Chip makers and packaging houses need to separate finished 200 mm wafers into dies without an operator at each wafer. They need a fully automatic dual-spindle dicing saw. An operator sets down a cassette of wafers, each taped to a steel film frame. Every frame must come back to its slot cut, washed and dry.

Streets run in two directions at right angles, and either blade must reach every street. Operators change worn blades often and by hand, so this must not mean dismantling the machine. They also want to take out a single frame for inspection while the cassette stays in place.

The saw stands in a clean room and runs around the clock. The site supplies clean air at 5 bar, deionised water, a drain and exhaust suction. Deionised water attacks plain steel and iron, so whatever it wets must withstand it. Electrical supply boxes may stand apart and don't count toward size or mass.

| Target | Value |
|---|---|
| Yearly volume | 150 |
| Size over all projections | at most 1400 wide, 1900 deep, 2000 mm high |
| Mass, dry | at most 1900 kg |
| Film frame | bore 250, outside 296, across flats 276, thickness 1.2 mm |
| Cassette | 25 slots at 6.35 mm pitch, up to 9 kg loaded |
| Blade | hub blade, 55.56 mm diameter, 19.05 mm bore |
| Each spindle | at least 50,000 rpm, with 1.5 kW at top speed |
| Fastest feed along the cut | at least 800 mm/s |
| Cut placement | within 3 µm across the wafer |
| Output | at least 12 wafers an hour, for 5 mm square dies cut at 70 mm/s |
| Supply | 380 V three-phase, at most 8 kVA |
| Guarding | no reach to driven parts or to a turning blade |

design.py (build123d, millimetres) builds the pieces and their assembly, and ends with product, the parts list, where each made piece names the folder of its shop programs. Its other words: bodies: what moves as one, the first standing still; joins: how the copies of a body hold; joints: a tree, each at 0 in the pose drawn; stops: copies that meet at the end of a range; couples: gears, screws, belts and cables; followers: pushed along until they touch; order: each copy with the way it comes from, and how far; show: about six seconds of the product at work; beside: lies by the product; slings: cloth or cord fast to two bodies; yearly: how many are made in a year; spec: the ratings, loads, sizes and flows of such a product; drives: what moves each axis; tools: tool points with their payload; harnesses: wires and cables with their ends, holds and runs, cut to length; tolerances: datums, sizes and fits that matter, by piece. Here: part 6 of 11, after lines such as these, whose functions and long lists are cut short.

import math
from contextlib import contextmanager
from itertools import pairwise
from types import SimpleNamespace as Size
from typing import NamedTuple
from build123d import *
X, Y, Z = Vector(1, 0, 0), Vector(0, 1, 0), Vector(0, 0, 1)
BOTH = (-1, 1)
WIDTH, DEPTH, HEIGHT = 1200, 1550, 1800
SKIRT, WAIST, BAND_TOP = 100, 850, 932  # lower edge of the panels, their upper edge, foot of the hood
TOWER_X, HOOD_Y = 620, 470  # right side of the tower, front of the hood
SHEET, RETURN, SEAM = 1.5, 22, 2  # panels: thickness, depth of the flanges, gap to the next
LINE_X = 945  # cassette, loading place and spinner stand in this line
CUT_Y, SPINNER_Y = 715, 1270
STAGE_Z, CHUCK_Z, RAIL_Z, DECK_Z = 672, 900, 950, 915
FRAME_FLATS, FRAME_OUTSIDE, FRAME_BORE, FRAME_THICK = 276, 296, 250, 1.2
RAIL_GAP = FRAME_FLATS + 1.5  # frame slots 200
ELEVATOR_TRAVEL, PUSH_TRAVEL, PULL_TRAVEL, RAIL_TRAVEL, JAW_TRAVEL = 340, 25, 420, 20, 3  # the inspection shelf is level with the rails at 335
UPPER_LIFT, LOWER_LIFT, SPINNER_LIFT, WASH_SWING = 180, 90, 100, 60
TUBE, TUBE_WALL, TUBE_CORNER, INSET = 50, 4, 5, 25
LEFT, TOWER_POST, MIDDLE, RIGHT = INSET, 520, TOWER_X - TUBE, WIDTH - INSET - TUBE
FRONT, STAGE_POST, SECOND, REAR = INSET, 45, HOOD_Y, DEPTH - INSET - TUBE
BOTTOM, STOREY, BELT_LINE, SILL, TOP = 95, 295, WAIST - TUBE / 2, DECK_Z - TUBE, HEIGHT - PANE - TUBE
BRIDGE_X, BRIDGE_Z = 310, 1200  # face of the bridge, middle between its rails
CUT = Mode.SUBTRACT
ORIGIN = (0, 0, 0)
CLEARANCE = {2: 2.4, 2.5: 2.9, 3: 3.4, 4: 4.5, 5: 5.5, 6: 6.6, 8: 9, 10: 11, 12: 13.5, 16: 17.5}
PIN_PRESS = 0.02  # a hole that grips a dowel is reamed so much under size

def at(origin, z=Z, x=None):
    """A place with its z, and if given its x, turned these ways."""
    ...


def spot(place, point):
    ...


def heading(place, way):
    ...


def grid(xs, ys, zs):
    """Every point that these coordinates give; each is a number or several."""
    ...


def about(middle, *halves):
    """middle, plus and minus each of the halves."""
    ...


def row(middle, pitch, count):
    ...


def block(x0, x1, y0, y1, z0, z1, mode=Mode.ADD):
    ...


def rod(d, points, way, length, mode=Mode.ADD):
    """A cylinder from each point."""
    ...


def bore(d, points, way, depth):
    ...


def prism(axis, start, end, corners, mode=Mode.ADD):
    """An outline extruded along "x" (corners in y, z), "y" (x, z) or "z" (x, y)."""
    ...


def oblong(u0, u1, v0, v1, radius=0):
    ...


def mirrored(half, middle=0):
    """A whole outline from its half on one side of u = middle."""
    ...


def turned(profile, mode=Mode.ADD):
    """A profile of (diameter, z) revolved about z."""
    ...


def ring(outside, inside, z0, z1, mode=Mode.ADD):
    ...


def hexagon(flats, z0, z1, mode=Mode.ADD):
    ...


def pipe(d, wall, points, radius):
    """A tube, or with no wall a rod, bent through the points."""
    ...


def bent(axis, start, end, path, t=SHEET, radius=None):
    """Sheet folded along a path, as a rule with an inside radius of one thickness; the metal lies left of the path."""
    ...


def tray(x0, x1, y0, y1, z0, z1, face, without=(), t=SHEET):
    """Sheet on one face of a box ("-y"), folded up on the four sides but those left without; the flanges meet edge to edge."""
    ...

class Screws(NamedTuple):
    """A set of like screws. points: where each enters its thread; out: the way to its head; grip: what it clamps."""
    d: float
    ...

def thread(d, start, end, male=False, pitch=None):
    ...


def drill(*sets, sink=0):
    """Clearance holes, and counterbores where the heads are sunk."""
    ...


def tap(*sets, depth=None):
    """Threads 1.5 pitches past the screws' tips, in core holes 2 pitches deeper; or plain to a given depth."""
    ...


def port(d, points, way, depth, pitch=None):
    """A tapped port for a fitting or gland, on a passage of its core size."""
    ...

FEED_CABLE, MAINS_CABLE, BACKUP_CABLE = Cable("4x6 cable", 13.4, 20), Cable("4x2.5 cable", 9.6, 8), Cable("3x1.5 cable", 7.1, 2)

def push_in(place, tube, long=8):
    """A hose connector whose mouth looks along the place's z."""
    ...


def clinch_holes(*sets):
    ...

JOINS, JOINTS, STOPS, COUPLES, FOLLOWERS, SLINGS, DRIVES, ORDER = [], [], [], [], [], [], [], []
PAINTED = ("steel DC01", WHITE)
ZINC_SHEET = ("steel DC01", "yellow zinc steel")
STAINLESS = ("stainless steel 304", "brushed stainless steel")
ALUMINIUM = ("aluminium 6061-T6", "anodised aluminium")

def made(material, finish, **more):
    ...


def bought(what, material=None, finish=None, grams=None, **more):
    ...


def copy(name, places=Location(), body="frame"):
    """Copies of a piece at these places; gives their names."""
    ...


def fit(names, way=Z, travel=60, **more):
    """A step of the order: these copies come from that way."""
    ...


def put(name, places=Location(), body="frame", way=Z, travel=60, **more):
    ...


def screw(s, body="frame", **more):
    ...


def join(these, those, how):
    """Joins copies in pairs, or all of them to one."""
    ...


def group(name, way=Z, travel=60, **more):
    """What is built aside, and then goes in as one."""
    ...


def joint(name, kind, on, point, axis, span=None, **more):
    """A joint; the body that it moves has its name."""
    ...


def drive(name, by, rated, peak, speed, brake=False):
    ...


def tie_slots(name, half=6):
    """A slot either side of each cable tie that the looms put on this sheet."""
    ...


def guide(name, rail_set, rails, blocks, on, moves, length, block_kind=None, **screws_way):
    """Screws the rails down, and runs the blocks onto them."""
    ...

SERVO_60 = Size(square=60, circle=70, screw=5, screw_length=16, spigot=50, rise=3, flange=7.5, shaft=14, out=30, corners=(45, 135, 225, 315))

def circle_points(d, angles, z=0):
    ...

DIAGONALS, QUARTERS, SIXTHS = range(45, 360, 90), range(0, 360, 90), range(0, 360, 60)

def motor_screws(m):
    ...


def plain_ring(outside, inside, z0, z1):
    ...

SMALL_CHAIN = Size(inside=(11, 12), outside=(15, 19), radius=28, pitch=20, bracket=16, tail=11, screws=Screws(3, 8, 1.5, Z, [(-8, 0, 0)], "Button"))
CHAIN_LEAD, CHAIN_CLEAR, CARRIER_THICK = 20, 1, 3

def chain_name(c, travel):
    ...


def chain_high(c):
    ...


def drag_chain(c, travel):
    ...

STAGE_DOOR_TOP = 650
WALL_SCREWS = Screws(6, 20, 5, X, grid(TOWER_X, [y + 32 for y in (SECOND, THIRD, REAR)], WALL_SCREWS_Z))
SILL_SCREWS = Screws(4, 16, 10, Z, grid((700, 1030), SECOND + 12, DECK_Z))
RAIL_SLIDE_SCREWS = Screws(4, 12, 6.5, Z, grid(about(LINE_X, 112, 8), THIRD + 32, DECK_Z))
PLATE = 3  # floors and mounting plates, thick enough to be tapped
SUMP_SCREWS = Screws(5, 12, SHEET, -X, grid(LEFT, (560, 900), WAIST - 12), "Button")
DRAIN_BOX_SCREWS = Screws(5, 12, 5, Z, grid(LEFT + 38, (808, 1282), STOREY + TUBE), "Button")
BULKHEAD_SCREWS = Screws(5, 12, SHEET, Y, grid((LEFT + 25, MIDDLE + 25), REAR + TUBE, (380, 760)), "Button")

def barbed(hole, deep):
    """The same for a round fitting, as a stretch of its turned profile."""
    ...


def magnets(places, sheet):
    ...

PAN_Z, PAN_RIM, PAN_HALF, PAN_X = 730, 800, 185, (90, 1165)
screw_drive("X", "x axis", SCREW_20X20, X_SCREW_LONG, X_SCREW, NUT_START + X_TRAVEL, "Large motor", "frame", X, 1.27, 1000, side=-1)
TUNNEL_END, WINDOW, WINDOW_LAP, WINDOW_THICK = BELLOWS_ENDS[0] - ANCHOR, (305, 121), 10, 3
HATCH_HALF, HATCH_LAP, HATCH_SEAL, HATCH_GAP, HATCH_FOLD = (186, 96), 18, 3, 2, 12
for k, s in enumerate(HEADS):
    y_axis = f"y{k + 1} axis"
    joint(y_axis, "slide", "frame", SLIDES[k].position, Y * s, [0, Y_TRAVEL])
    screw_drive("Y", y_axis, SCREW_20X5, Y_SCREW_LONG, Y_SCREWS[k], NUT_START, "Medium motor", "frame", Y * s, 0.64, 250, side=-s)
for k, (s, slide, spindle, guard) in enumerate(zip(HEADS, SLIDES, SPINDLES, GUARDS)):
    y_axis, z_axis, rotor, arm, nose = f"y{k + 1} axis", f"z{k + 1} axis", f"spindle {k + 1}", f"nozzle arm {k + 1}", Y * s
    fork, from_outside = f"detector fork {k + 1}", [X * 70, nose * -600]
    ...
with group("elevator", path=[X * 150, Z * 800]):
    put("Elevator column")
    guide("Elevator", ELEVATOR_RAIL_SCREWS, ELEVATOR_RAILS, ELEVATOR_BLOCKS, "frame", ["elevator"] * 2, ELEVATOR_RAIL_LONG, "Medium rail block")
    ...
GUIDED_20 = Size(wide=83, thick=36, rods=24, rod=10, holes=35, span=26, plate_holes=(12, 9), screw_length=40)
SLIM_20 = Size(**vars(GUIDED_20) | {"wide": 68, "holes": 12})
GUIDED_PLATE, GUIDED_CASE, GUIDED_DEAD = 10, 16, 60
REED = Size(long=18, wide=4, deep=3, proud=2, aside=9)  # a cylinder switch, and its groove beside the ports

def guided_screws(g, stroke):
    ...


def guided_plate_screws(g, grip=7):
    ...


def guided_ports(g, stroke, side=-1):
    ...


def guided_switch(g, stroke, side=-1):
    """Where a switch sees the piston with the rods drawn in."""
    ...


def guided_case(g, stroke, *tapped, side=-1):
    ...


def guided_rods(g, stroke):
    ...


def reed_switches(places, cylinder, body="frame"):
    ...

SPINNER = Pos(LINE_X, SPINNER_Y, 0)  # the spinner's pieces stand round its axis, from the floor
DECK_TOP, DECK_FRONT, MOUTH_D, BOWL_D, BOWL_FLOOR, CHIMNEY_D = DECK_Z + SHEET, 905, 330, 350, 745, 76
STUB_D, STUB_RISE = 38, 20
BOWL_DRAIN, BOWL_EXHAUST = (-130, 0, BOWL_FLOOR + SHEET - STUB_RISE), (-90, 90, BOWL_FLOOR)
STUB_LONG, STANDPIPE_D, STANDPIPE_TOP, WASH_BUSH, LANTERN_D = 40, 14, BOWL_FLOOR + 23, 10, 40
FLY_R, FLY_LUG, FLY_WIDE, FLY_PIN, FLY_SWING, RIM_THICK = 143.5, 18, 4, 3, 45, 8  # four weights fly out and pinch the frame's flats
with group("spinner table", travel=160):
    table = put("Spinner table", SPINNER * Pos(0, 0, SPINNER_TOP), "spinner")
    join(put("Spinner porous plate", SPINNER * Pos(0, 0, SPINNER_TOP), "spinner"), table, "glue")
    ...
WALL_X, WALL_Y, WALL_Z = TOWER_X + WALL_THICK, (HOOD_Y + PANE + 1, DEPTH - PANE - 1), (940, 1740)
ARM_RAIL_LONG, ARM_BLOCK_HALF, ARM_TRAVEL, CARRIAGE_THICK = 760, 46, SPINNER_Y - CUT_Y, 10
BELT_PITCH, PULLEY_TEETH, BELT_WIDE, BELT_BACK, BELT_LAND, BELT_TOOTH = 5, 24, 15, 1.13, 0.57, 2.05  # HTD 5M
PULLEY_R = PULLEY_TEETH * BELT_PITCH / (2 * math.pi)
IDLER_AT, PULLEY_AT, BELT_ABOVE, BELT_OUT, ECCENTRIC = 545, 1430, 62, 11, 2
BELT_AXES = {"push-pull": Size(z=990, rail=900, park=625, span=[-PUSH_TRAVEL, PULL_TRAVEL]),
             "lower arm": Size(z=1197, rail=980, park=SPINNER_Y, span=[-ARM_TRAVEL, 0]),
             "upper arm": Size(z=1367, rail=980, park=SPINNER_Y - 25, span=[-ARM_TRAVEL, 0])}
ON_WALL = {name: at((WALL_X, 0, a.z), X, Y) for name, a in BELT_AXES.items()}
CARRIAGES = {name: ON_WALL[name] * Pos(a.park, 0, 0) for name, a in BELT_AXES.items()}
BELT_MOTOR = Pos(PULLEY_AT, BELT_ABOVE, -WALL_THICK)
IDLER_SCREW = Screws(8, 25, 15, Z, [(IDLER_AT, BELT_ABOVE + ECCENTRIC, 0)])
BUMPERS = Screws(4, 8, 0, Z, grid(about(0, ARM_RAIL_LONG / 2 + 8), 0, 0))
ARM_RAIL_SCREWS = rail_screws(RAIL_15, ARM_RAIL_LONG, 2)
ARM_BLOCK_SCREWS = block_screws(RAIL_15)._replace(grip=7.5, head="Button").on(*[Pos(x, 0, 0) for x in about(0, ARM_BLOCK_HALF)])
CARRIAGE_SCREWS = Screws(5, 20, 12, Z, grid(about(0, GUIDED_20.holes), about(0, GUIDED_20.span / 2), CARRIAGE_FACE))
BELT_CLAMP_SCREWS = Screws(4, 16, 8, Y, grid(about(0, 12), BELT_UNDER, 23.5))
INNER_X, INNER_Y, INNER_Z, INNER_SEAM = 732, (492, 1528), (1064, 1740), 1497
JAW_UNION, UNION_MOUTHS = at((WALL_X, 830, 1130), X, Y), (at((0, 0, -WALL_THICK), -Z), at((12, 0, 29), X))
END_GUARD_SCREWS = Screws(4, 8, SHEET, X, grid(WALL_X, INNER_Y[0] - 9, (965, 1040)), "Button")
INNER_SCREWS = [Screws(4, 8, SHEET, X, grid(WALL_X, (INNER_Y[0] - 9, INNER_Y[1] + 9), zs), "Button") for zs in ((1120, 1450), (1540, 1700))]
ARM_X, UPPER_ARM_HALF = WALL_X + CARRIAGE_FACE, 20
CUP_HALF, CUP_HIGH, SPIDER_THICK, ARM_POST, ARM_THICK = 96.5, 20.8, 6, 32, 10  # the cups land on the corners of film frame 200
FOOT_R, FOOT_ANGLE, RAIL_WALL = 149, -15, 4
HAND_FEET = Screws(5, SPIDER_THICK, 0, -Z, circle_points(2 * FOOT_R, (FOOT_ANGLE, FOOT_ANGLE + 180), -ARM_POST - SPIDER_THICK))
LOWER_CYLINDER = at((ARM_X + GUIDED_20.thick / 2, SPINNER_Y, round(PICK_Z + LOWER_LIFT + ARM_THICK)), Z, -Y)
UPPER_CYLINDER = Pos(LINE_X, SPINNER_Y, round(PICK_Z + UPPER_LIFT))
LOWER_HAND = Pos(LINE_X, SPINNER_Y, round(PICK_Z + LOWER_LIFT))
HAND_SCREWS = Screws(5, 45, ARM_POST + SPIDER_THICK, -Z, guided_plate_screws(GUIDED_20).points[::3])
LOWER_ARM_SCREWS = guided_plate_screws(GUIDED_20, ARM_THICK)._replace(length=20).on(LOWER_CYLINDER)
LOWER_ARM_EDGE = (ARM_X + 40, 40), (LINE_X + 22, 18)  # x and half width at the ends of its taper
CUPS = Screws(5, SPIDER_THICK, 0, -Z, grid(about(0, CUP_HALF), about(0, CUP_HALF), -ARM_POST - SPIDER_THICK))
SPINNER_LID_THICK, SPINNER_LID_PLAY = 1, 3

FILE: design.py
CUP_BARB, HAND_GALLERY_Z = SPIDER_THICK + 7, -24
HAND_INLET, HAND_OUTLETS = at((-20, 0, HAND_GALLERY_Z), -X), [at((x, 15 * s, HAND_GALLERY_Z), Y * s) for x in about(0, 5) for s in BOTH]
CYLINDER_TOP_SCREWS = Screws(4, 8, CARRIER_THICK, Z, grid(about(0, 12), 0, GUIDED_CASE + LOWER_LIFT + GUIDED_DEAD), "Button")
LIFTER_SCREWS = {"Lower": guided_screws(GUIDED_20, LOWER_LIFT).on(LOWER_CYLINDER),
                 "Upper": guided_screws(SLIM_20, UPPER_LIFT)._replace(points=guided_screws(SLIM_20, UPPER_LIFT).points[::3]).on(UPPER_CYLINDER)}
VACUUM_FILTER_IN = Pos(-50, 0, 84)  # the filter rides on the upper hand, beside its cylinder
LOWER_LIFTER, UPPER_LIFTER = (f"guided air cylinder 20 x {stroke} with end lock, 118 N pull at 5 bar" for stroke in (LOWER_LIFT, UPPER_LIFT))


@bought(LOWER_LIFTER, "aluminium", "anodised aluminium", 850, threads=CYLINDER_TOP_SCREWS.threads(7))
def make_lower_cylinder():
    return guided_case(GUIDED_20, LOWER_LIFT, CYLINDER_TOP_SCREWS, side=1)


@bought(LOWER_LIFTER, "steel", "chrome", 450, threads=guided_plate_screws(GUIDED_20).threads(GUIDED_PLATE))
def make_lower_cylinder_rods():
    return guided_rods(GUIDED_20, LOWER_LIFT)


@bought(UPPER_LIFTER, "aluminium", "anodised aluminium", 1150)
def make_upper_cylinder():
    g, top = SLIM_20, GUIDED_CASE + UPPER_LIFT + GUIDED_DEAD
    with BuildPart() as part:
        add(guided_case(g, UPPER_LIFT, side=1))
        with Locations(*grid(about(0, 17, 8), about(0, g.thick / 2), 0), *grid(0, about(0, g.thick / 2), 0), *grid(-g.wide / 2, about(0, 8), 0)):
            Box(4, 5, 2 * (top - 48), mode=CUT)  # grooves of the extruded body
        for z in (GUIDED_CASE + 8, top - 48):  # seams of the end covers
            with BuildSketch(Plane.XY.offset(z)) as seam:
                Rectangle(g.wide, g.thick)
                RectangleRounded(g.wide - 2, g.thick - 2, 1, mode=CUT)
            extrude(seam.sketch, amount=1, mode=CUT)
        for place in guided_ports(g, UPPER_LIFT, 1):  # speed controllers, with lock nut and needle knob
            for d, long in ((11, 12), (4, 20)):
                rod(d, (g.wide / 2, -4, place.position.Z + 16), X, long)
            rod(8, (g.wide / 2 + 17, -4, place.position.Z + 16), X, 6)
    return part.part


@bought(UPPER_LIFTER, "steel", "chrome", 620, threads=guided_plate_screws(GUIDED_20).threads(GUIDED_PLATE))
def make_upper_cylinder_rods():
    return guided_rods(SLIM_20, UPPER_LIFT)


@made(*ALUMINIUM)
def make_lower_arm():
    half = [(ARM_X + 3, LOWER_ARM_EDGE[0][1], 3), LOWER_ARM_EDGE[0], (*LOWER_ARM_EDGE[1], 5)]
    with BuildPart() as part:
        prism("z", LOWER_HAND.position.Z, LOWER_CYLINDER.position.Z, [(x, SPINNER_Y + y, *r) for x, y, *r in half] + [(x, SPINNER_Y - y, *r) for x, y, *r in half[::-1]])
        for x, wide in ((765, 22), (826, 17), (887, 12)):  # windows between two ribs
            prism("z", LOWER_HAND.position.Z, LOWER_CYLINDER.position.Z, [(x + u * 25, SPINNER_Y + v * (wide - 2 * u), 6) for u, v in ((-1, -1), (1, -1), (1, 1), (-1, 1))], CUT)
        drill(LOWER_ARM_SCREWS)
        tap(HAND_SCREWS.on(LOWER_HAND), depth=ARM_THICK)
    return part.part


@made(*ALUMINIUM)
def make_upper_arm():
    a, flange, nose = BELT_AXES["upper arm"], ARM_X + CARRIAGE_SCREWS.grip, LINE_X + 62
    web = SPINNER_Y - GUIDED_20.thick / 2 - a.park
    half = [(ARM_X, 45), (flange, 45), (flange, web, 15), (nose, web)]
    with BuildPart() as part:
        prism("z", *about(a.z, UPPER_ARM_HALF), [(x, a.park + y, *r) for x, y, *r in half] + [(x, a.park - y, *r) for x, y, *r in half[::-1]])
        prism("y", *about(a.park, web), [(nose - 18, a.z + UPPER_ARM_HALF), (nose, a.z + UPPER_ARM_HALF), (nose, a.z - 10)], CUT)
        prism("y", a.park - web, a.park - web + 5, oblong(INNER_X + 15, LINE_X - 28, *about(a.z, 11), 9), CUT)  # a channel between two flanges
        drill(CARRIAGE_SCREWS.on(CARRIAGES["upper arm"]))
        tap(LIFTER_SCREWS["Upper"], depth=2 * web)
        bore(4, HOSE_CLIP.position, Z, 10)
    return part.part


@bought("push-mount clip for a 9 mm bundle, for a 4 mm hole", "pa6", "black plastic", 1)
def make_hose_clip():
    with BuildPart() as part:
        prism("y", -3, 3, mirrored([(6, 0), (6, -12, 5)]))
        rod(4.1, ORIGIN, Z, 8)
        bore(9.2, (0, -3, -6), Y, 6)
    return part.part


@made(*ALUMINIUM)
def make_hand_post():
    with BuildPart() as part:
        prism("z", -ARM_POST, 0, oblong(-20, 20, -15, 15, 4))
        drill(HAND_SCREWS)
        port(5, HAND_INLET.position, X, 28)  # shares the vacuum among the cups
        for outlet in HAND_OUTLETS:
            port(5, outlet.position, heading(outlet, -Z), 14)
    return part.part


@made(*ALUMINIUM)
def make_hand_spider():  # an H: a beam, two slotted cross bars with a cup at each end, and two ears for the feet
    with BuildPart() as part:
        with BuildSketch(Plane.XY.offset(-ARM_POST)) as sketch:
            Rectangle(2 * CUP_HALF, 36)
            with Locations(*grid(about(0, CUP_HALF), 0, 0)):
                SlotCenterToCenter(2 * CUP_HALF, 26, 90)
            for x, y, _ in HAND_FEET.points:
                SlotCenterPoint((x - math.copysign(22, x), y), (x, y), 11)
            fillet([v for v in sketch.vertices() if abs(v.X) < CUP_HALF + 20 and abs(v.Y) < CUP_HALF - 20], 6)
            with GridLocations(2 * CUP_HALF, 124, 2, 2):
                SlotOverall(36, 8, 90)
            with GridLocations(120, 0, 2, 1):
                SlotOverall(56, 14)
        extrude(amount=-SPIDER_THICK)
        drill(HAND_SCREWS)
        tap(CUPS, HAND_FEET, depth=SPIDER_THICK)
    return part.part


@bought("vacuum filter 10 micron with water trap, push-in for 4 mm tube, on a swivel elbow M5", "pbt and brass", "#3a3d38 plastic", 30,
        threads=[thread(5, HAND_INLET.position, HAND_INLET.position + X * 5, True)])
def make_vacuum_filter():
    x, _, top = VACUUM_FILTER_IN.position
    with BuildPart() as part:
        pipe(10, 0, [HAND_INLET.position, (x, 0, HAND_GALLERY_Z), (x, 0, 14)], 10)
        rod(5, HAND_INLET.position, X, 5)
        prism("y", -9, 9, oblong(*about(x, 13), 14, top - 8, 4))
        prism("y", -9, -7.5, oblong(*about(x, 7), 24, top - 18, 3), CUT)  # sight window
        push_in(VACUUM_FILTER_IN, 4)
    return part.part


@made("PC", "clear")
def make_spinner_lid():  # its flats pass between the open rails
    under = -ARM_POST - SPIDER_THICK
    with BuildPart() as part:
        with BuildSketch(Plane.XY.offset(under)):
            Circle(MOUTH_D / 2 - SPINNER_LID_PLAY)
            Rectangle(2 * (RAIL_LEDGE + RAIL_TRAVEL - SPINNER_LID_PLAY), MOUTH_D, mode=Mode.INTERSECT)
        extrude(amount=-SPINNER_LID_THICK)
        for d, s in ((16, CUPS), (10, HAND_SCREWS)):
            bore(d, [(x, y, under) for x, y, _ in s.points], -Z, SPINNER_LID_THICK)
    return part.part


@bought("stop bolt 8 x 18 with a urethane tip, on an M5 stud", "stainless steel and urethane", "stainless steel", 7, threads=[thread(HAND_FEET.d, ORIGIN, (0, 0, SPIDER_THICK), True)])
def make_hand_foot():
    tip = RAIL_WALL - FRAME_THICK - CUP_HIGH
    with BuildPart() as part:
        turned([(0, tip), (8, tip, 1), (8, 0), (HAND_FEET.d, 0), (HAND_FEET.d, SPIDER_THICK), (0, SPIDER_THICK)])
    return part.part


@bought("conductive suction cup 15 on a sprung M5 holder with a barb, 6 N", "brass and nitrile", "black rubber", 9, threads=[thread(CUPS.d, ORIGIN, (0, 0, SPIDER_THICK), True)])
def make_suction_cup():
    with BuildPart() as part:
        turned([(1.5, CUP_BARB), (2.6, CUP_BARB), (3.2, CUP_BARB - 3), (2.6, CUP_BARB - 3), (2.6, SPIDER_THICK), (CUPS.d, SPIDER_THICK), (CUPS.d, 0), (10, 0), (10, -12), (7, -12),
                (7, 4 - CUP_HIGH), (15, -CUP_HIGH), (13, -CUP_HIGH), (1.5, 3 - CUP_HIGH)])
    return part.part


# ---------------------------------------------------------------- push-pull gripper and centring rails
# With the gripper forward, all of it stays ahead of the lid that the lower hand brings down on the chuck; wherever it stands, a carried frame passes 6 above it.
GRIPPER_X, GRIPPER_Y, GRIPPER_Z, GRIPPER_STEP = (868, 977), (501, 531), (940, 972), 898
PUSHER_THICK, PUSHER_BEND = 8, 14
PUSHER_Y, PUSHER_FACE, PUSHER_TOP = (511, 540), 563, 1035  # the arm's beam, and the front and top of its upright
PUSHER_Z = (958, 958 + PUSHER_THICK)
PUSHER_SCREWS = CARRIAGE_SCREWS._replace(length=16, grip=PUSHER_THICK, points=CARRIAGE_SCREWS.points[1:3]).on(CARRIAGES["push-pull"])
# Open, the jaws are 7.5 high over all that enters the cassette; 25 slots at 6.35 leave 11.5 between a frame's neighbours.
# The cylinder's spring holds the upper jaw's heel against the body, which sets the opening.
JAW_TIP, JAW_HALF, JAW_THICK, FIXED_JAW_THICK, JAW_HEEL, JAW_PAD = 467, 16, 1.5, 2.5, 7, 0.5
JAW_Z = RAIL_Z + JAW_PAD + JAW_TRAVEL  # the empty jaws would meet, so a frame stops the piston 1.2 short of its stroke
JAW_CYLINDER = Pos(LINE_X, GRIPPER_Y[0] + 10, GRIPPER_Z[1])
JAW_CASE_LONG, JAW_CASE_HEAD, JAW_ROD_END = 11, 7, JAW_Z - GRIPPER_Z[1]
JAW_PINS, JAW_PIN_D = grid(about(LINE_X, 11), GRIPPER_Y[0] + 6, JAW_Z), FLY_PIN  # they guide the jaw, and keep its moment off the piston rod
GRIPPER_SCREWS = Screws(4, 16, PUSHER_THICK, Z, grid((878, 908), PUSHER_Y[0] + 10, PUSHER_Z[0]))
FRAME_SENSOR, FRAME_SENSOR_STUD = at((LINE_X + 25, GRIPPER_Y[0], 945), -Y, X), (6, 7)
RAIL_LEDGE, RAIL_OUTSIDE, RAIL_UNDER, RAIL_FRONT, RAIL_NOSE = 131, 171, 936.5, 468, (36, 945)  # the nose is a ramp so long, from this height
RAIL_SLIDE_Y = RAIL_SLIDE_SCREWS.points[0][1]
RAIL_SLIDES = [Pos(LINE_X, RAIL_SLIDE_Y, 0) * Rot(0, 0, a) for a in (180, 0)]
RAIL_SCREWS = Screws(4, 16, 10, Z, grid(about(155, 8), 0, RAIL_UNDER))
JAW_PORT, RAIL_PORT = Rot(0, 0, 150) * at((6, 0, JAW_CASE_HEAD / 2), X), at((88, 0, DECK_TOP + 6), -X)
RAIL_SWITCHES_X = (145, 145 + RAIL_TRAVEL)  # shut, open
JAW_ACTUATOR = "cartridge air cylinder 6 x 5, M10 x 1, side port, spring return, 12 N"
RAIL_ACTUATOR = f"air cylinder with slide table 8 x {RAIL_TRAVEL}, spring return, 25 N at 5 bar"


@made("aluminium 5052-H32", "#cfc6a4 paint")
def make_push_pull_arm():  # one blank: a gusseted upright, folded back for its foot and forward for the beam
    t, r, (front, rear), (under, top), axis = PUSHER_THICK, PUSHER_BEND, PUSHER_Y, PUSHER_Z, BELT_AXES["push-pull"]
    root, knee, toe, tip = (704, 790), top + r, PUSHER_FACE - r - 1, LINE_X - JAW_HALF - 10
    left, heel, tail, foot_top = ARM_X + t + r, PUSHER_FACE + t + r + 1, axis.park + 42, axis.z + 22
    with BuildPart() as part:
        prism("y", PUSHER_FACE, PUSHER_FACE + t, [(left, knee), (root[1], knee), (root[1], knee + 1), (756, foot_top, 10), (756, PUSHER_TOP, 4), (left, PUSHER_TOP)])
        bent("z", knee, foot_top, [(ARM_X, heel), (ARM_X, PUSHER_FACE), (root[0], PUSHER_FACE)], t, r)
        prism("x", ARM_X, ARM_X + t, [(heel, knee), (axis.park, top), (tail, top, 4), (tail, foot_top, 4), (heel, foot_top)])
        bent("x", *root, [(toe, under), (PUSHER_FACE + t, under), (PUSHER_FACE + t, knee + 1)], t, r)
        prism("z", under, top, [(root[0], toe), (770, front, 20), (tip, front, 4), (tip, rear, 4), (root[1], rear, 6), (root[1], toe)])
        drill(PUSHER_SCREWS, GRIPPER_SCREWS)
    return part.part


@made(*ALUMINIUM)
def make_gripper_body():
    (left, right), (front, rear) = GRIPPER_X, GRIPPER_Y
    with BuildPart() as part:
        prism("z", *GRIPPER_Z, [(left, front + 2, 2), (GRIPPER_STEP - 4, front + 2, 6.5), (GRIPPER_STEP, front), (right, front), (right, rear, 3), (left, rear, 3)])
        prism("x", *about(LINE_X, JAW_HALF), [(JAW_TIP, RAIL_Z - FIXED_JAW_THICK), (front, RAIL_Z - FIXED_JAW_THICK), (front, RAIL_Z), (JAW_TIP + 3, RAIL_Z), (JAW_TIP, RAIL_Z - 1.5)])  # fixed jaw
        fillet(part.edges().filter_by(Axis.Z).sort_by_distance((LINE_X - JAW_HALF, front, RAIL_Z - 1))[0], 6.2)
        prism("z", PUSHER_Z[0], GRIPPER_Z[1], oblong(left - 10, LINE_X - JAW_HALF - 8, PUSHER_Y[0] - 1, rear + 10, 6.5), CUT)  # seat of the arm
        prism("x", LINE_X - JAW_HALF - 0.1, right, oblong(JAW_TIP, front + 24, RAIL_Z, JAW_Z + JAW_HEEL, 5.1), CUT)
        bore(JAW_PIN_D + 0.05, JAW_PINS, Z, 30)
        bore(10, JAW_CYLINDER.position, -Z, JAW_CASE_LONG + 1)  # M10 x 1
        port(FRAME_SENSOR_STUD[0], FRAME_SENSOR.position, Y, rear - front)
        tap(GRIPPER_SCREWS)
    return part.part


@bought("reflecting light sensor with red beam and lit head, on a hollow M6 stud, 24 V, reach 30, with lead", "pc and brass", "#d8243c plastic", 5,
        threads=[thread(FRAME_SENSOR_STUD[0], ORIGIN, (0, 0, -FRAME_SENSOR_STUD[1]), True)])
def make_frame_sensor():  # sees the edge of a frame in the jaws
    eye = RAIL_Z + FRAME_THICK / 2 - FRAME_SENSOR.position.Z
    with BuildPart() as part:
        prism("z", 0, 12, oblong(-6.5, 6.5, -4.5, eye + 3, 2.5))
        rod(4.5, grid(about(0, 3), eye, 12), Z, 1)  # lenses
        rod(FRAME_SENSOR_STUD[0], ORIGIN, -Z, FRAME_SENSOR_STUD[1])
    return part.part


@made("stainless steel 304", "stainless steel")
def make_gripper_jaw():
    heel = (GRIPPER_Y[0], GRIPPER_Y[0] + 18)
    with BuildPart() as part:
        prism("z", JAW_Z, JAW_Z + JAW_HEEL, oblong(*about(LINE_X, JAW_HALF - 0.5), JAW_TIP, heel[1], 3))
        block(*about(LINE_X, JAW_HALF), JAW_TIP, heel[0], JAW_Z + JAW_THICK, JAW_Z + JAW_HEEL, CUT)
        bore(3, JAW_CYLINDER.position, -Z, 30)  # M3
        bore(JAW_PIN_D - PIN_PRESS, JAW_PINS, Z, JAW_HEEL)
    return part.part


@made("rubber NBR", "black rubber")
def make_jaw_pad():
    with BuildPart() as part:
        prism("z", JAW_Z - JAW_PAD, JAW_Z, oblong(*about(LINE_X, JAW_HALF - 2), JAW_TIP + 3, JAW_TIP + 12, 2))
    return part.part


@bought(JAW_ACTUATOR, "brass", "nickel", 12, threads=[thread(10, ORIGIN, (0, 0, -JAW_CASE_LONG), True, 1)])
def make_jaw_cylinder():
    with BuildPart() as part:
        hexagon(12, 0, JAW_CASE_HEAD)
        rod(10, ORIGIN, -Z, JAW_CASE_LONG)
        bore(3.1, (0, 0, 2), -Z, JAW_CASE_LONG + 2)
        bore(4, JAW_PORT.position, heading(JAW_PORT, -Z), 4)
    return part.part


@bought(JAW_ACTUATOR, "stainless steel", "stainless steel", 1, threads=[thread(3, (0, 0, JAW_ROD_END), (0, 0, JAW_ROD_END + JAW_HEEL), True)])
def make_jaw_cylinder_rod():
    with BuildPart() as part:
        rod(3, (0, 0, JAW_ROD_END), Z, 2 - JAW_ROD_END)
    return part.part


def slide_way(play=0):
    return mirrored([(9 + play, DECK_TOP + 5 - play), (9 + play, DECK_TOP + 9 + play), (6 + play, DECK_TOP + 9 + play), (6 + play, DECK_TOP + 13)])


@bought(RAIL_ACTUATOR, "aluminium", "anodised aluminium", 70)
def make_rail_slide():
    with BuildPart() as part:
        prism("z", DECK_TOP, DECK_TOP + 12, oblong(96, RAIL_OUTSIDE + RAIL_TRAVEL + 4, -15, 15, 2))
        prism("x", RAIL_LEDGE, RAIL_OUTSIDE + RAIL_TRAVEL, slide_way(0.05), CUT)
        drill(RAIL_SLIDE_SCREWS.on(RAIL_SLIDES[1].inverse()), sink=8)
        push_in(RAIL_PORT, 4)
        for y in about(0, 15):
            block(RAIL_LEDGE, RAIL_OUTSIDE + RAIL_TRAVEL + 4, *about(y, REED.deep), *about(RAIL_PORT.position.Z, REED.wide / 2), CUT)
    return part.part


@bought(RAIL_ACTUATOR, "stainless steel", "stainless steel", 90, threads=RAIL_SCREWS.threads(7))
def make_rail_slide_table():
    with BuildPart() as part:
        block(RAIL_LEDGE, RAIL_OUTSIDE, -15, 15, DECK_TOP + 12.5, RAIL_UNDER)
        prism("x", RAIL_LEDGE, RAIL_OUTSIDE, slide_way())
        tap(RAIL_SCREWS, depth=7)
    return part.part


def centring_rail(left):
    front, wall = RAIL_FRONT - RAIL_SLIDE_Y, RAIL_GAP / 2
    with BuildPart() as part:
        block(RAIL_LEDGE, RAIL_OUTSIDE, front, 15, RAIL_UNDER, RAIL_Z)
        prism("z", RAIL_Z, RAIL_Z + RAIL_WALL, [(wall + 6, front), (RAIL_OUTSIDE, front), (RAIL_OUTSIDE, 15), (wall, 15), (wall, front + 60)])
        prism("x", RAIL_LEDGE, RAIL_OUTSIDE, [(front, RAIL_NOSE[1]), (front + RAIL_NOSE[0], RAIL_Z + RAIL_WALL), (front, RAIL_Z + RAIL_WALL)], CUT)
        drill(RAIL_SCREWS, sink=8)
        if left:
            mirror(about=Plane.XZ, mode=Mode.REPLACE)
    return part.part


@made(*ALUMINIUM)
def make_left_centring_rail():
    return centring_rail(True)


@made(*ALUMINIUM)
def make_right_centring_rail():
    return centring_rail(False)


@made(*STAINLESS)
def make_stage_wall():
    face = HOOD_Y - SHEET
    with BuildPart() as part:
        bent("x", TOWER_X, RIGHT - 1, [(HOOD_Y + 24, DECK_TOP), (face, DECK_TOP), (face, STAGE_DOOR_TOP)])
        block(TOWER_X, RIGHT + TUBE, face, HOOD_Y, STAGE_DOOR_TOP, DECK_Z - SHEET)
        block(RIGHT, WIDTH - 10, face, HOOD_Y, STAGE_DOOR_TOP, WAIST)
        drill(SILL_SCREWS)
    return part.part


@made(*STAINLESS)
def make_sill():
    with BuildPart() as part:
        prism("x", TOWER_X, RIGHT + TUBE - 1, oblong(HOOD_Y - SHEET, HOOD_Y - SHEET + 25, DECK_TOP, RAIL_UNDER - 1, 1))
        drill(SILL_SCREWS, sink=12)
    return part.part


@bought("self-adhesive slide strip of UHMW polyethylene, 6 x 1", "polyethylene", "black plastic", 2)
def make_slide_strip():  # carries the front ends of both centring rails
    with BuildPart() as part:
        block(*about(LINE_X, RAIL_OUTSIDE + RAIL_TRAVEL), HOOD_Y + 16.5, HOOD_Y + 22.5, RAIL_UNDER - 1, RAIL_UNDER)
    return part.part


# ---------------------------------------------------------------- cover of the belt axes, inside the hood
INNER_SLOT, INNER_HATCH = (511, 1512, 1344, 1390), (514, 1508, 1516, 1667)
BLANKING_SCREWS = Screws(3, 8, 0, X, [p for y, z in ((573, 1134), (860, 1085)) for p in grid(INNER_X, y, about(z, 9.5))], "Button")  # shut the holes for optional sensors

ARM_CHAIN_X, ARM_TRAY_THICK = 719, 2
ARM_CHAIN_TOPS = {"lower arm": CYLINDER_TOP_SCREWS.on(LOWER_CYLINDER).points[0].Z, "upper arm": BELT_AXES["upper arm"].z - UPPER_ARM_HALF}
ARM_CHAINS = [at((ARM_CHAIN_X, BELT_AXES[name].park + behind - ARM_TRAVEL / 2, top - CHAIN_CLEAR - chain_high(SMALL_CHAIN)), Z, Y) for (name, top), behind in zip(ARM_CHAIN_TOPS.items(), (8, 14))]
HOSE_CLIP = Pos(ARM_CHAIN_X, BELT_AXES["upper arm"].park - 4, ARM_CHAIN_TOPS["upper arm"])


@bought(chain_name(SMALL_CHAIN, ARM_TRAVEL), "pa6 glass filled", "black plastic", 55)
def make_arm_drag_chain():
    return drag_chain(SMALL_CHAIN, ARM_TRAVEL)


@made(*PAINTED)
def make_arm_chain_tray():
    wall = INNER_X - SHEET - ARM_CHAIN_X
    with BuildPart() as part:
        bent("x", -SMALL_CHAIN.bracket - 10, ARM_TRAVEL / 2 + 2 * CHAIN_LEAD, [(10.5, 0), (-wall, 0), (-wall, -16)], ARM_TRAY_THICK)
        tie_slots("Arm chain tray", 4)
        tap(SMALL_CHAIN.screws, depth=ARM_TRAY_THICK)
    return part.part


@made(*ZINC_SHEET)
def make_arm_chain_carrier():
    top, reach = CYLINDER_TOP_SCREWS.points[0][2], ARM_CHAIN_X - LOWER_CYLINDER.position.X
    with BuildPart() as part:
        prism("z", top, top + CARRIER_THICK, oblong(-20, 24, -8, reach + 10, 3))
        drill(CYLINDER_TOP_SCREWS)
        bore(CLEARANCE[SMALL_CHAIN.screws.d], (0, reach, top), Z, CARRIER_THICK)
        tie_slots("Arm chain carrier", 4)
    return part.part


def inner_cover(z0, z1):
    (front, rear), foot = INNER_Y, WALL_X + SHEET
    bent("z", z0, z1, [(foot, front - 15), (foot, front), (INNER_X, front), (INNER_X, rear), (foot, rear), (foot, rear + 15)])


@made(*PAINTED)
def make_lower_inner_cover():
    with BuildPart() as part:
        inner_cover(INNER_Z[0], INNER_SEAM - 0.5)
        prism("x", INNER_X - SHEET, INNER_X, oblong(*INNER_SLOT, 2), CUT)
        block(INNER_X - SHEET, INNER_X, *INNER_HATCH[:2], INNER_SEAM - 6, INNER_SEAM, CUT)
        drill(INNER_SCREWS[0])
        tap(BLANKING_SCREWS, depth=SHEET)
    return part.part


@made(*PAINTED)
def make_upper_inner_cover():
    with BuildPart() as part:
        inner_cover(INNER_SEAM + 0.5, INNER_Z[1])
        prism("x", INNER_X - SHEET, INNER_X, oblong(*INNER_HATCH, 2), CUT)
        drill(INNER_SCREWS[1])
    return part.part


@made("steel DC01", "#6b6f72 paint")
def make_belt_end_guard():
    front, foot = INNER_Y[0], WALL_X + SHEET
    with BuildPart() as part:
        bent("z", WALL_Z[0] + 4, INNER_Z[0] - 1, [(foot, front - 15), (foot, front), (INNER_X + 10, front)])
        drill(END_GUARD_SCREWS)
    return part.part


@made(*PAINTED)
def make_inner_hatch():
    y0, y1, z0, z1 = INNER_HATCH
    with BuildPart() as part:
        tray(INNER_X - 12, INNER_X, y0 + 3, y1 - 3, z0 + 3, z1 - 3, "+x", ["-y", "+y"])
    return part.part


def lift_unit(side, g, place, hand, stroke, **more):
    """A cylinder with its hand, built aside and screwed to its arm."""
    axis, lift = f"{side.lower()} arm", f"{side.lower()} lift"
    with group(lift, heading(place, Y)):
        lifter = fit(copy(f"{side} cylinder", place, axis) + copy(f"{side} cylinder rods", place, lift))
        reed_switches([place * guided_switch(g, stroke, 1)], lifter, axis)
        if hand is LOWER_HAND:
            put("Lower arm", body=lift, way=-Z)
            screw(LOWER_ARM_SCREWS, lift)
        put("Hand post", hand, lift, -Z)
        spider = put("Hand spider", hand, lift, -Z)
        screw(HAND_SCREWS.on(hand), lift)
        put("Suction cup", [hand * Pos(p) for p in CUPS.points], lift, -Z)
        if hand is LOWER_HAND:
            join(put("Spinner lid", hand, lift, -Z), spider, "glue")
        else:
            put("Hand foot", [hand * Pos(p) for p in HAND_FEET.points], lift, -Z)
            put("Vacuum filter", hand, lift, -X, 20)
    screw(LIFTER_SCREWS[side], axis)
    joint(lift, "slide", axis, place.position, Z, [-stroke, 0], **more)
    drive(lift, lifter, 118, 118, 200, True)


put("Stage wall", travel=300)
put("Sill")
screw(SILL_SCREWS)
join(put("Slide strip"), ["Sill-1"], "glue")
put("Handling wall", path=[Z * 10, X * 600])
screw(WALL_SCREWS)
put("Elbow union", JAW_UNION, way=X)

for axis, a in BELT_AXES.items():
    place, middle, carriage, pulley, idler = ON_WALL[axis], ON_WALL[axis] * Pos(a.rail, 0, 0), CARRIAGES[axis], f"{axis} pulley", f"{axis} idler"
    guide("Arm", ARM_RAIL_SCREWS.on(middle), [middle], about(a.park - a.rail, ARM_BLOCK_HALF), "frame", [axis] * 2, ARM_RAIL_LONG, "Small rail block")
    put("Rail bumper", [middle * Pos(p) for p in BUMPERS.points], way=X)
    with group(f"{axis} motor", -X, 40):
        motor = fit(copy("Medium motor", place * BELT_MOTOR) + copy("Medium motor shaft", place * BELT_MOTOR, pulley))
        wheel = put("Belt pulley", place * Pos(PULLEY_AT, BELT_ABOVE, 0), pulley, X)
        join(wheel, motor[1:], "clamp")
    screw(motor_screws(SERVO_60).on(place * BELT_MOTOR), path=[X * -100])
    far = place * Pos(IDLER_AT, BELT_ABOVE, 0)
    far_wheel = fit(copy("Belt idler", far, idler) + copy("Belt idler bush", far), X)[:1]
    screw(IDLER_SCREW.on(place))
    belt = put("Timing belt", place * Pos((IDLER_AT + PULLEY_AT) / 2, BELT_ABOVE, 0), in_place="wound")
    put("Arm carriage", carriage, axis, X)
    screw(ARM_BLOCK_SCREWS.on(carriage), axis)
    grip = put("Belt clamp", carriage, axis, path=[Z * 6, X * 60])
    screw(BELT_CLAMP_SCREWS.on(carriage), axis)
    joint(axis, "slide", "frame", carriage.position, Y, a.span)
    joint(pulley, "hinge", "frame", spot(place * BELT_MOTOR, ORIGIN), X)
    joint(idler, "hinge", "frame", far.position, X)
    COUPLES.append({"follows": pulley, "drive": axis, "ratio": 360 / (PULLEY_TEETH * BELT_PITCH), "between": wheel + grip, "belt": belt[0]})
    COUPLES.append({"follows": idler, "drive": pulley, "between": far_wheel + wheel, "belt": belt[0]})
    drive(axis, motor, round(640 / PULLEY_R - 1), round(1900 / PULLEY_R - 1), 800)
with group("gripper", X):
    put("Gripper body", body="push-pull")
    jaw = put("Gripper jaw", body="gripper jaw", way=-Y)
    join(put("Jaw pad", body="gripper jaw", path=[Z * -1, Y * -30]), jaw, "glue")
    join(put("Fly clamp pin", [Pos(p) for p in JAW_PINS], "gripper jaw"), jaw, "press")
    jaw_cylinder = fit(copy("Jaw cylinder", JAW_CYLINDER, "push-pull") + copy("Jaw cylinder rod", JAW_CYLINDER, "gripper jaw"))
    put("Frame sensor", FRAME_SENSOR, "push-pull", -Y)
    put("Push pull arm", body="push-pull")
    screw(GRIPPER_SCREWS, "push-pull")
screw(PUSHER_SCREWS, "push-pull")
joint("gripper jaw", "slide", "push-pull", JAW_CYLINDER.position, Z, [-JAW_TRAVEL, 0])
STOPS.append({"joint": "gripper jaw", "at": 0, "between": jaw + ["Gripper body-1"]})
drive("gripper jaw", jaw_cylinder, 12, 12, 30)
for side, place in zip(("Left", "Right"), RAIL_SLIDES):
    axis = f"{side.lower()} rail"
    actuator = fit(copy("Rail slide", place) + copy("Rail slide table", place, axis))
    reed_switches([at(spot(place, (x, 0, RAIL_PORT.position.Z)) + Y * 15, Y) for x in RAIL_SWITCHES_X], actuator)
    put(f"{side} centring rail", place, axis, way=-Y, travel=600)
    screw(RAIL_SCREWS.on(place), axis)
    joint(axis, "slide", "frame", spot(place, (RAIL_LEDGE, 0, RAIL_UNDER)), heading(place, X), [0, RAIL_TRAVEL])
    drive(axis, actuator, 25, 25, 100)
screw(RAIL_SLIDE_SCREWS)
lift_unit("Lower", GUIDED_20, LOWER_CYLINDER, LOWER_HAND, LOWER_LIFT)
put("Arm chain carrier", LOWER_CYLINDER, "lower arm", X)
screw(CYLINDER_TOP_SCREWS.on(LOWER_CYLINDER), "lower arm")
with group("lower inner cover", X, 600):
    cover = put("Lower inner cover")
    join(put("Arm chain tray", ARM_CHAINS, way=-X), cover, "weld")
    put("Arm drag chain", ARM_CHAINS, way=-X)
    screw(SMALL_CHAIN.screws.on(*ARM_CHAINS), path=[Z * 25, X * -200])
    screw(BLANKING_SCREWS)
screw(INNER_SCREWS[0])
put("Belt end guard", way=-Y)
screw(END_GUARD_SCREWS)
join(put("Upper arm", body="upper arm", way=X, travel=100), put("Hose clip", HOSE_CLIP, "upper arm", path=[Z * -9, Y * -30, Z * 30, X * 60]), "press")
screw(CARRIAGE_SCREWS.on(CARRIAGES["upper arm"]), "upper arm")
lift_unit("Upper", SLIM_20, UPPER_CYLINDER, UPPER_CYLINDER, UPPER_LIFT, after={"lower arm": -ARM_TRAVEL})
with group("upper inner cover", X, 110):
    hatch_magnets = magnets([at((INNER_X - SHEET, y - s * 10, 1592), X, Z * -s) for y, s in zip(INNER_HATCH[:2], BOTH)], put("Upper inner cover"))
screw(INNER_SCREWS[1])
join(hatch_magnets, put("Inner hatch", way=X), "magnet")

# ---------------------------------------------------------------- water, air and exhaust, along the left side
GREY_PVC, WHITE_PVC = ("PVC", "#6c6e73 plastic"), ("PVC", "#ececea plastic")
SUMP_X, SUMP_Y, SUMP_Z = (LEFT - SHEET, 128), (520, 940), (620, PAN_RIM + 0.5)
SPOUT_ROOM = PAN_HALF + SHEET + 0.5
SUMP_TAP = Screws(4, 8, 0, -X, [(SUMP_X[0], 720, 720)], "Button")  # shuts the hole at which the exhaust's draught is measured
DRAIN_X, DRAIN_Z, DRAIN_D, DRAIN_WALL, ELBOW_R, ELBOW_LEG = 90, 542.5, 63, 2.9, 40, 77.5
SPIGOT_D, PIPE_LAP = 57, 30  # the spigot in its bend, and the bend in the lid, are lapped the way the water runs
SUMP_OUTLET, BOX_INLET = (DRAIN_X, 810, SUMP_Z[0]), (DRAIN_X, 1205, DRAIN_Z - ELBOW_LEG)
ELBOWS = [Pos(DRAIN_X, SUMP_OUTLET[1], DRAIN_Z), at((DRAIN_X, BOX_INLET[1], DRAIN_Z), -Z, X)]
BOX_X, BOX_Y, BOX_Z, BOX_WALL, BOX_EAR = (54, 128), (820, 1270), (STOREY + TUBE, 460), 5, 22
BOX_BACK, LID_THICK, DRIP_DEEP, LID_FRONT = PIPE_LAP + BOX_WALL, 20, 12, 760  # the lid is a drip tray under the elbows and the hose
# The box catches sludge and broken dies. To clean it, the hose is unclipped and the lid unscrewed
BOX_FRONT, LID_Z, CLEAN_OUT, CLEAN_OUT_D = 20, BOX_Z[1] + HATCH_GAP, at((76, SUMP_Y[0], 695), -Y), 76
LID_SCREWS = Screws(4, 20, HATCH_GAP + LID_THICK - DRIP_DEEP, Z, grid(BOX_X[0] + 14, (BOX_Y[0] + BOX_FRONT / 2, BOX_Y[1] - BOX_BACK / 2), BOX_Z[1]))
LEAK_SENSOR = Pos(DRAIN_X, 950, LID_Z + LID_THICK - DRIP_DEEP)
OUTFALL, OUTFALL_D, OUTFALL_WALL, OUTFALL_END = (101, BOX_Y[1], 425), 48, 4, DEPTH + 70
EXHAUST_PATH = [(DRAIN_X, SUMP_Y[1], 680), (DRAIN_X, 1260, 680), (150, 1410, 680), (150, DEPTH + 10, 680)]
EXHAUST_D, EXHAUST_BEND, BULKHEAD_Y = 60, 120, REAR + TUBE
GLANDS, GLAND_HOLE = [at((x, BULKHEAD_Y + SHEET, 450), Y) for x in (165, 280, 330)], 25.3  # mains, to the backup supply, from it
INLETS = [at((x, BULKHEAD_Y + SHEET, 560), Y) for x in row(290, 50, 4)]  # air, cutting water, coolant in, coolant out
MIST_OUTLET, SADDLE_Y, HOSE_LAP, HOSE_WALL = at((370, BULKHEAD_Y, 640), Y), 1320, 25, 3
MANIFOLD, VALVE_LINES, VALVE_AXIS = at((LEFT + 20, 1062, 690), -X, -Y), row(0, 30, 4), 16
HEADER_AT, VALVE_SPAN, JUNCTION_AT, COCK_AT = -72, (-48, 36), 69, -100  # heights of the header and the valves; places of the junction box and the stop cock
MANIFOLD_SCREWS = Screws(5, 12, PLATE, -Z, grid(VALVE_LINES[::3], HEADER_AT, 0), "Button")
WATER_VALVES = [at((x, 80, VALVE_AXIS), Y) for x in VALVE_LINES]  # rear blade, rear spray, front blade, front spray
WATER_IN, MANIFOLD_SOCKET = at((COCK_AT - 32, HEADER_AT, VALVE_AXIS), -X), at((JUNCTION_AT, HEADER_AT - 9, VALVE_AXIS), -Y, Z)
WATER_ON, WATER_GAUGE = (at((x, HEADER_AT - 21, VALVE_AXIS), -Y) for x in VALVE_LINES[::2])
AIR_IN, AIR_OUTLETS = at((0, 0, -105), -Z), [Pos(p) for p in circle_points(30, QUARTERS, 128)]  # valves, two spindles, readout
AIR_FILTER, FILTER_D = Pos(LEFT + 13, 1316, 620), 54
AIR_FILTER_SCREWS = Screws(4, 8, SHEET, -X, grid(LEFT - AIR_FILTER.position.X, 51, (-76, 96)), "Button")


@made(*STAINLESS)
def make_sump():  # back and floor; its wall, lid and spigot are seal-welded to it
    with BuildPart() as part:
        bent("y", *SUMP_Y, [(SUMP_X[0], WAIST - 2), (SUMP_X[0], SUMP_Z[0]), (SUMP_X[1], SUMP_Z[0])])
        bore(SPIGOT_D - 2 * SHEET, SUMP_OUTLET, Z, SHEET)
        drill(SUMP_SCREWS)
        clinch_holes(SUMP_TAP)
    return part.part


@made(*STAINLESS)
def make_sump_wall():
    right, (front, rear), floor = SUMP_X[1], SUMP_Y, SUMP_Z[0] + SHEET
    with BuildPart() as part:
        bent("z", floor, SUMP_Z[1], [(LEFT, front), (right, front), (right, rear), (LEFT, rear)])
        prism("y", front, rear, oblong(LEFT, 2 * right, floor, WAIST, SHEET), Mode.INTERSECT)
        prism("x", right - SHEET, right, oblong(*about(CUT_Y, SPOUT_ROOM), PAN_Z - 0.5, WAIST, 3), CUT)  # the pan's spout comes in here
        bore(EXHAUST_D - 2 * SHEET, EXHAUST_PATH[0], -Y, SHEET)
        bore(CLEAN_OUT_D, CLEAN_OUT.position, Y, SHEET)
    return part.part


@made(*STAINLESS)
def make_sump_lid():
    with BuildPart() as part:
        prism("z", SUMP_Z[1], SUMP_Z[1] + SHEET, [(LEFT, SUMP_Y[0]), (SUMP_X[1], SUMP_Y[0], 2 * SHEET), (SUMP_X[1], SUMP_Y[1], 2 * SHEET), (LEFT, SUMP_Y[1])])
        prism("z", SUMP_Z[1], SUMP_Z[1] + SHEET, oblong(TUNNEL_END - SHEET - 0.5, BRIDGE_X, *about(CUT_Y, SPOUT_ROOM), 0.5), CUT)  # round the tunnel
    return part.part


@made("stainless steel 304", "stainless steel")
def make_sump_spigot():
    return plain_ring(SPIGOT_D, SPIGOT_D - 2 * SHEET, -PIPE_LAP, 0)


@bought(f"pipe bend {DRAIN_D}, 90 degrees, plain ends", *GREY_PVC, 110)
def make_drain_elbow():
    with BuildPart() as part:
        pipe(DRAIN_D, DRAIN_WALL, [(0, 0, ELBOW_LEG), ORIGIN, (0, ELBOW_LEG, 0)], ELBOW_R)
    return part.part


@bought(f"ribbed drain hose {DRAIN_D} with soft push-on cuffs and two worm-drive clips", "pvc", "#d8cbb4 plastic", 260)
def make_drain_hose():
    long, ribs, cuff = BOX_INLET[1] - SUMP_OUTLET[1] - 2 * 45, 10, DRAIN_D - 0.08
    with BuildPart() as part:
        waves = [(70 + 6 * (k % 2), z) for k, z in enumerate(row(0, 5.5, 2 * ribs + 1))]
        turned([(cuff, -long / 2), (70, -long / 2), *waves, (70, long / 2), (cuff, long / 2)])
        for z in about(0, long / 2 - 14):  # the clips, with their screws
            ring(72, 69, *about(z, 6))
            rod(9, (-39, -10, z), Y, 20)
    return part.part


@made(*GREY_PVC)
def make_drain_box_floor():
    with BuildPart() as part:
        block(*BOX_X, BOX_Y[0] - BOX_EAR, BOX_Y[1] + BOX_EAR, BOX_Z[0], BOX_Z[0] + BOX_WALL)
        drill(DRAIN_BOX_SCREWS)
    return part.part


@made(*GREY_PVC)
def make_drain_box_side():
    with BuildPart() as part:
        block(0, BOX_WALL, BOX_Y[0], BOX_Y[1] - BOX_BACK, BOX_Z[0] + BOX_WALL, BOX_Z[1])
    return part.part


@made(*GREY_PVC)
def make_drain_box_front():
    with BuildPart() as part:
        block(BOX_X[0] + BOX_WALL, BOX_X[1] - BOX_WALL, BOX_Y[0], BOX_Y[0] + BOX_FRONT, BOX_Z[0] + BOX_WALL, BOX_Z[1])
        tap(LID_SCREWS)
    return part.part


@made(*GREY_PVC)
def make_drain_box_back():  # with a socket for the outfall pipe
    with BuildPart() as part:
        block(*BOX_X, BOX_Y[1] - BOX_BACK, BOX_Y[1], BOX_Z[0] + BOX_WALL, BOX_Z[1])
        bore(OUTFALL_D + 0.1, OUTFALL, -Y, PIPE_LAP)
        bore(OUTFALL_D - 2 * OUTFALL_WALL, OUTFALL, -Y, BOX_BACK)
        tap(LID_SCREWS)
    return part.part


@made(*GREY_PVC)
def make_drain_box_lid():
    top = LID_Z + LID_THICK
    with BuildPart() as part:
        block(*BOX_X, LID_FRONT, BOX_Y[1], LID_Z, top)
        prism("z", top - DRIP_DEEP, top, oblong(BOX_X[0] + 3, BOX_X[1] - 3, LID_FRONT + 3, BOX_INLET[1] - DRAIN_D / 2 - 5, 6), CUT)
        bore(DRAIN_D + 0.1, BOX_INLET, Z, LID_THICK)
        bore(SPIGOT_D, BOX_INLET, -Z, BOX_WALL)
        x, y, _ = LID_SCREWS.points[1]
        prism("z", top - DRIP_DEEP, top, oblong(*about(x, 8), *about(y, 6), 5), CUT)
        drill(LID_SCREWS)
    return part.part


@made("foam", "black rubber")
def make_drain_box_gasket():  # closed-cell EPDM, squeezed by a third
    faces = about(BOX_Z[1] + HATCH_GAP / 2, HATCH_SEAL / 2)
    with BuildPart() as part:
        prism("z", *faces, oblong(*BOX_X, *BOX_Y, 2))
        prism("z", *faces, oblong(BOX_X[0] + BOX_WALL, BOX_X[1] - BOX_WALL, BOX_Y[0] + BOX_FRONT, BOX_Y[1] - BOX_BACK, 2), CUT)
        drill(LID_SCREWS.on(Pos(0, 0, -1)))
    return part.part


@bought(f"snap-in blanking plug for a {CLEAN_OUT_D} hole in 1.5 sheet, with a pull tab", "rubber EPDM", "black rubber", 25)
def make_sump_plug():
    d = CLEAN_OUT_D
    with BuildPart() as part:
        turned([(0, 0), (d - 6, 0), (d - 6, -6), (d - 2, -6), (d + 2, -SHEET), (d + 0.4, -SHEET), (d + 0.4, 0), (d + 10, 0), (d + 10, 3, 1.5), (0, 3)])
        block(-12, 12, -2, 2, 3, 15)
    return part.part


@bought("water leak sensor, two-wire 24 V, on an adhesive pad, with lead", "polypropylene", "black plastic", 15)
def make_leak_sensor():
    with BuildPart() as part:
        turned([(0, 0), (26, 0), (26, 20, 2), (0, 20)])
    return part.part


@made(*WHITE_PVC)
def make_outfall_pipe():
    with BuildPart() as part:
        ring(OUTFALL_D, OUTFALL_D - 2 * OUTFALL_WALL, -PIPE_LAP, OUTFALL_END - OUTFALL[1])
        bore(22, (0, 0, SADDLE_Y - OUTFALL[1]), -Y, OUTFALL_D)  # the spinner drains in here
    return part.part


@bought(f"pipe socket {OUTFALL_D}", *WHITE_PVC, 50)
def make_outfall_socket():
    with BuildPart() as part:
        turned([(OUTFALL_D + 0.1, -24), (59, -24), (59, -18), (56, -18), (56, 18), (59, 18), (59, 24), (OUTFALL_D + 0.1, 24)])
    return part.part


@made("stainless steel 304", "stainless steel")
def make_exhaust_duct():
    with BuildPart() as part:
        pipe(EXHAUST_D, SHEET, EXHAUST_PATH, EXHAUST_BEND)
    return part.part


@made(*STAINLESS)
def make_bulkhead():
    with BuildPart() as part:
        prism("y", BULKHEAD_Y, BULKHEAD_Y + SHEET, oblong(LEFT + 5, TOWER_X - 5, 360, 780, 5))
        bore(OUTFALL_D + 2, OUTFALL, Y, 400)
        bore(DRAIN_D - 1, EXHAUST_PATH[-1], -Y, 100)
        bore(STUB_D + 0.1, MIST_OUTLET.position, Y, SHEET)
        for d, places in ((16.2, INLETS), (GLAND_HOLE, GLANDS)):
            bore(d, [place.position for place in places], -Y, SHEET)
        drill(BULKHEAD_SCREWS)
    return part.part


def bowl_hose(stub, d, level, *onward):
    """A hose that is pushed onto a stub under the bowl, with its clip."""
    x, y, z = spot(SPINNER, stub)
    top = z - STUB_LONG + HOSE_LAP
    pipe(d - 0.4 + 2 * HOSE_WALL, HOSE_WALL, [(x, y, top), (x, y, level), *onward], 1.5 * d)
    with Locations((x, y, top - 14)):
        add(plain_ring(d + 2 * HOSE_WALL + 1.5, d + HOSE_WALL, 0, 9))


@bought(f"soft drain hose {STUB_D} with a clip and a saddle for solvent cement", "soft pvc rubber", "#d8cbb4 plastic", 420)
def make_bowl_drain_hose():
    with BuildPart() as part:
        bowl_hose(BOWL_DRAIN, STUB_D, 580, (680, SADDLE_Y, 565), (OUTFALL[0], SADDLE_Y, 520), (OUTFALL[0], SADDLE_Y, OUTFALL[2]))
        bore(OUTFALL_D, OUTFALL, Y, 200)
    return part.part


@bought(f"soft suction hose {STUB_D} with clips", "soft pvc rubber", "#d8cbb4 plastic", 350)
def make_bowl_exhaust_hose():
    x, y, z = MIST_OUTLET.position
    with BuildPart() as part:
        bowl_hose(BOWL_EXHAUST, STUB_D, z, (x, SPINNER_Y + BOWL_EXHAUST[1], z), (x, y - STUB_LONG + HOSE_LAP, z))
    return part.part


def cable_gland(cable):
    with BuildPart() as part:
        turned([(0, -9), *barbed(GLAND_HOLE, 9), (32, 0), (32, 5), (25, 5), (25, 22, 4), (0, 22)])
        hexagon(27, 8, 16)
        bore(cable, (0, 0, -9), Z, 31)
        bore(cable + 4, (0, 0, -9), Z, 19)
    return part.part


@bought("snap-in cable gland 25 for cable 9 to 17", "pa6", "black plastic", 18)
def make_supply_gland():
    return cable_gland(FEED_CABLE.d)
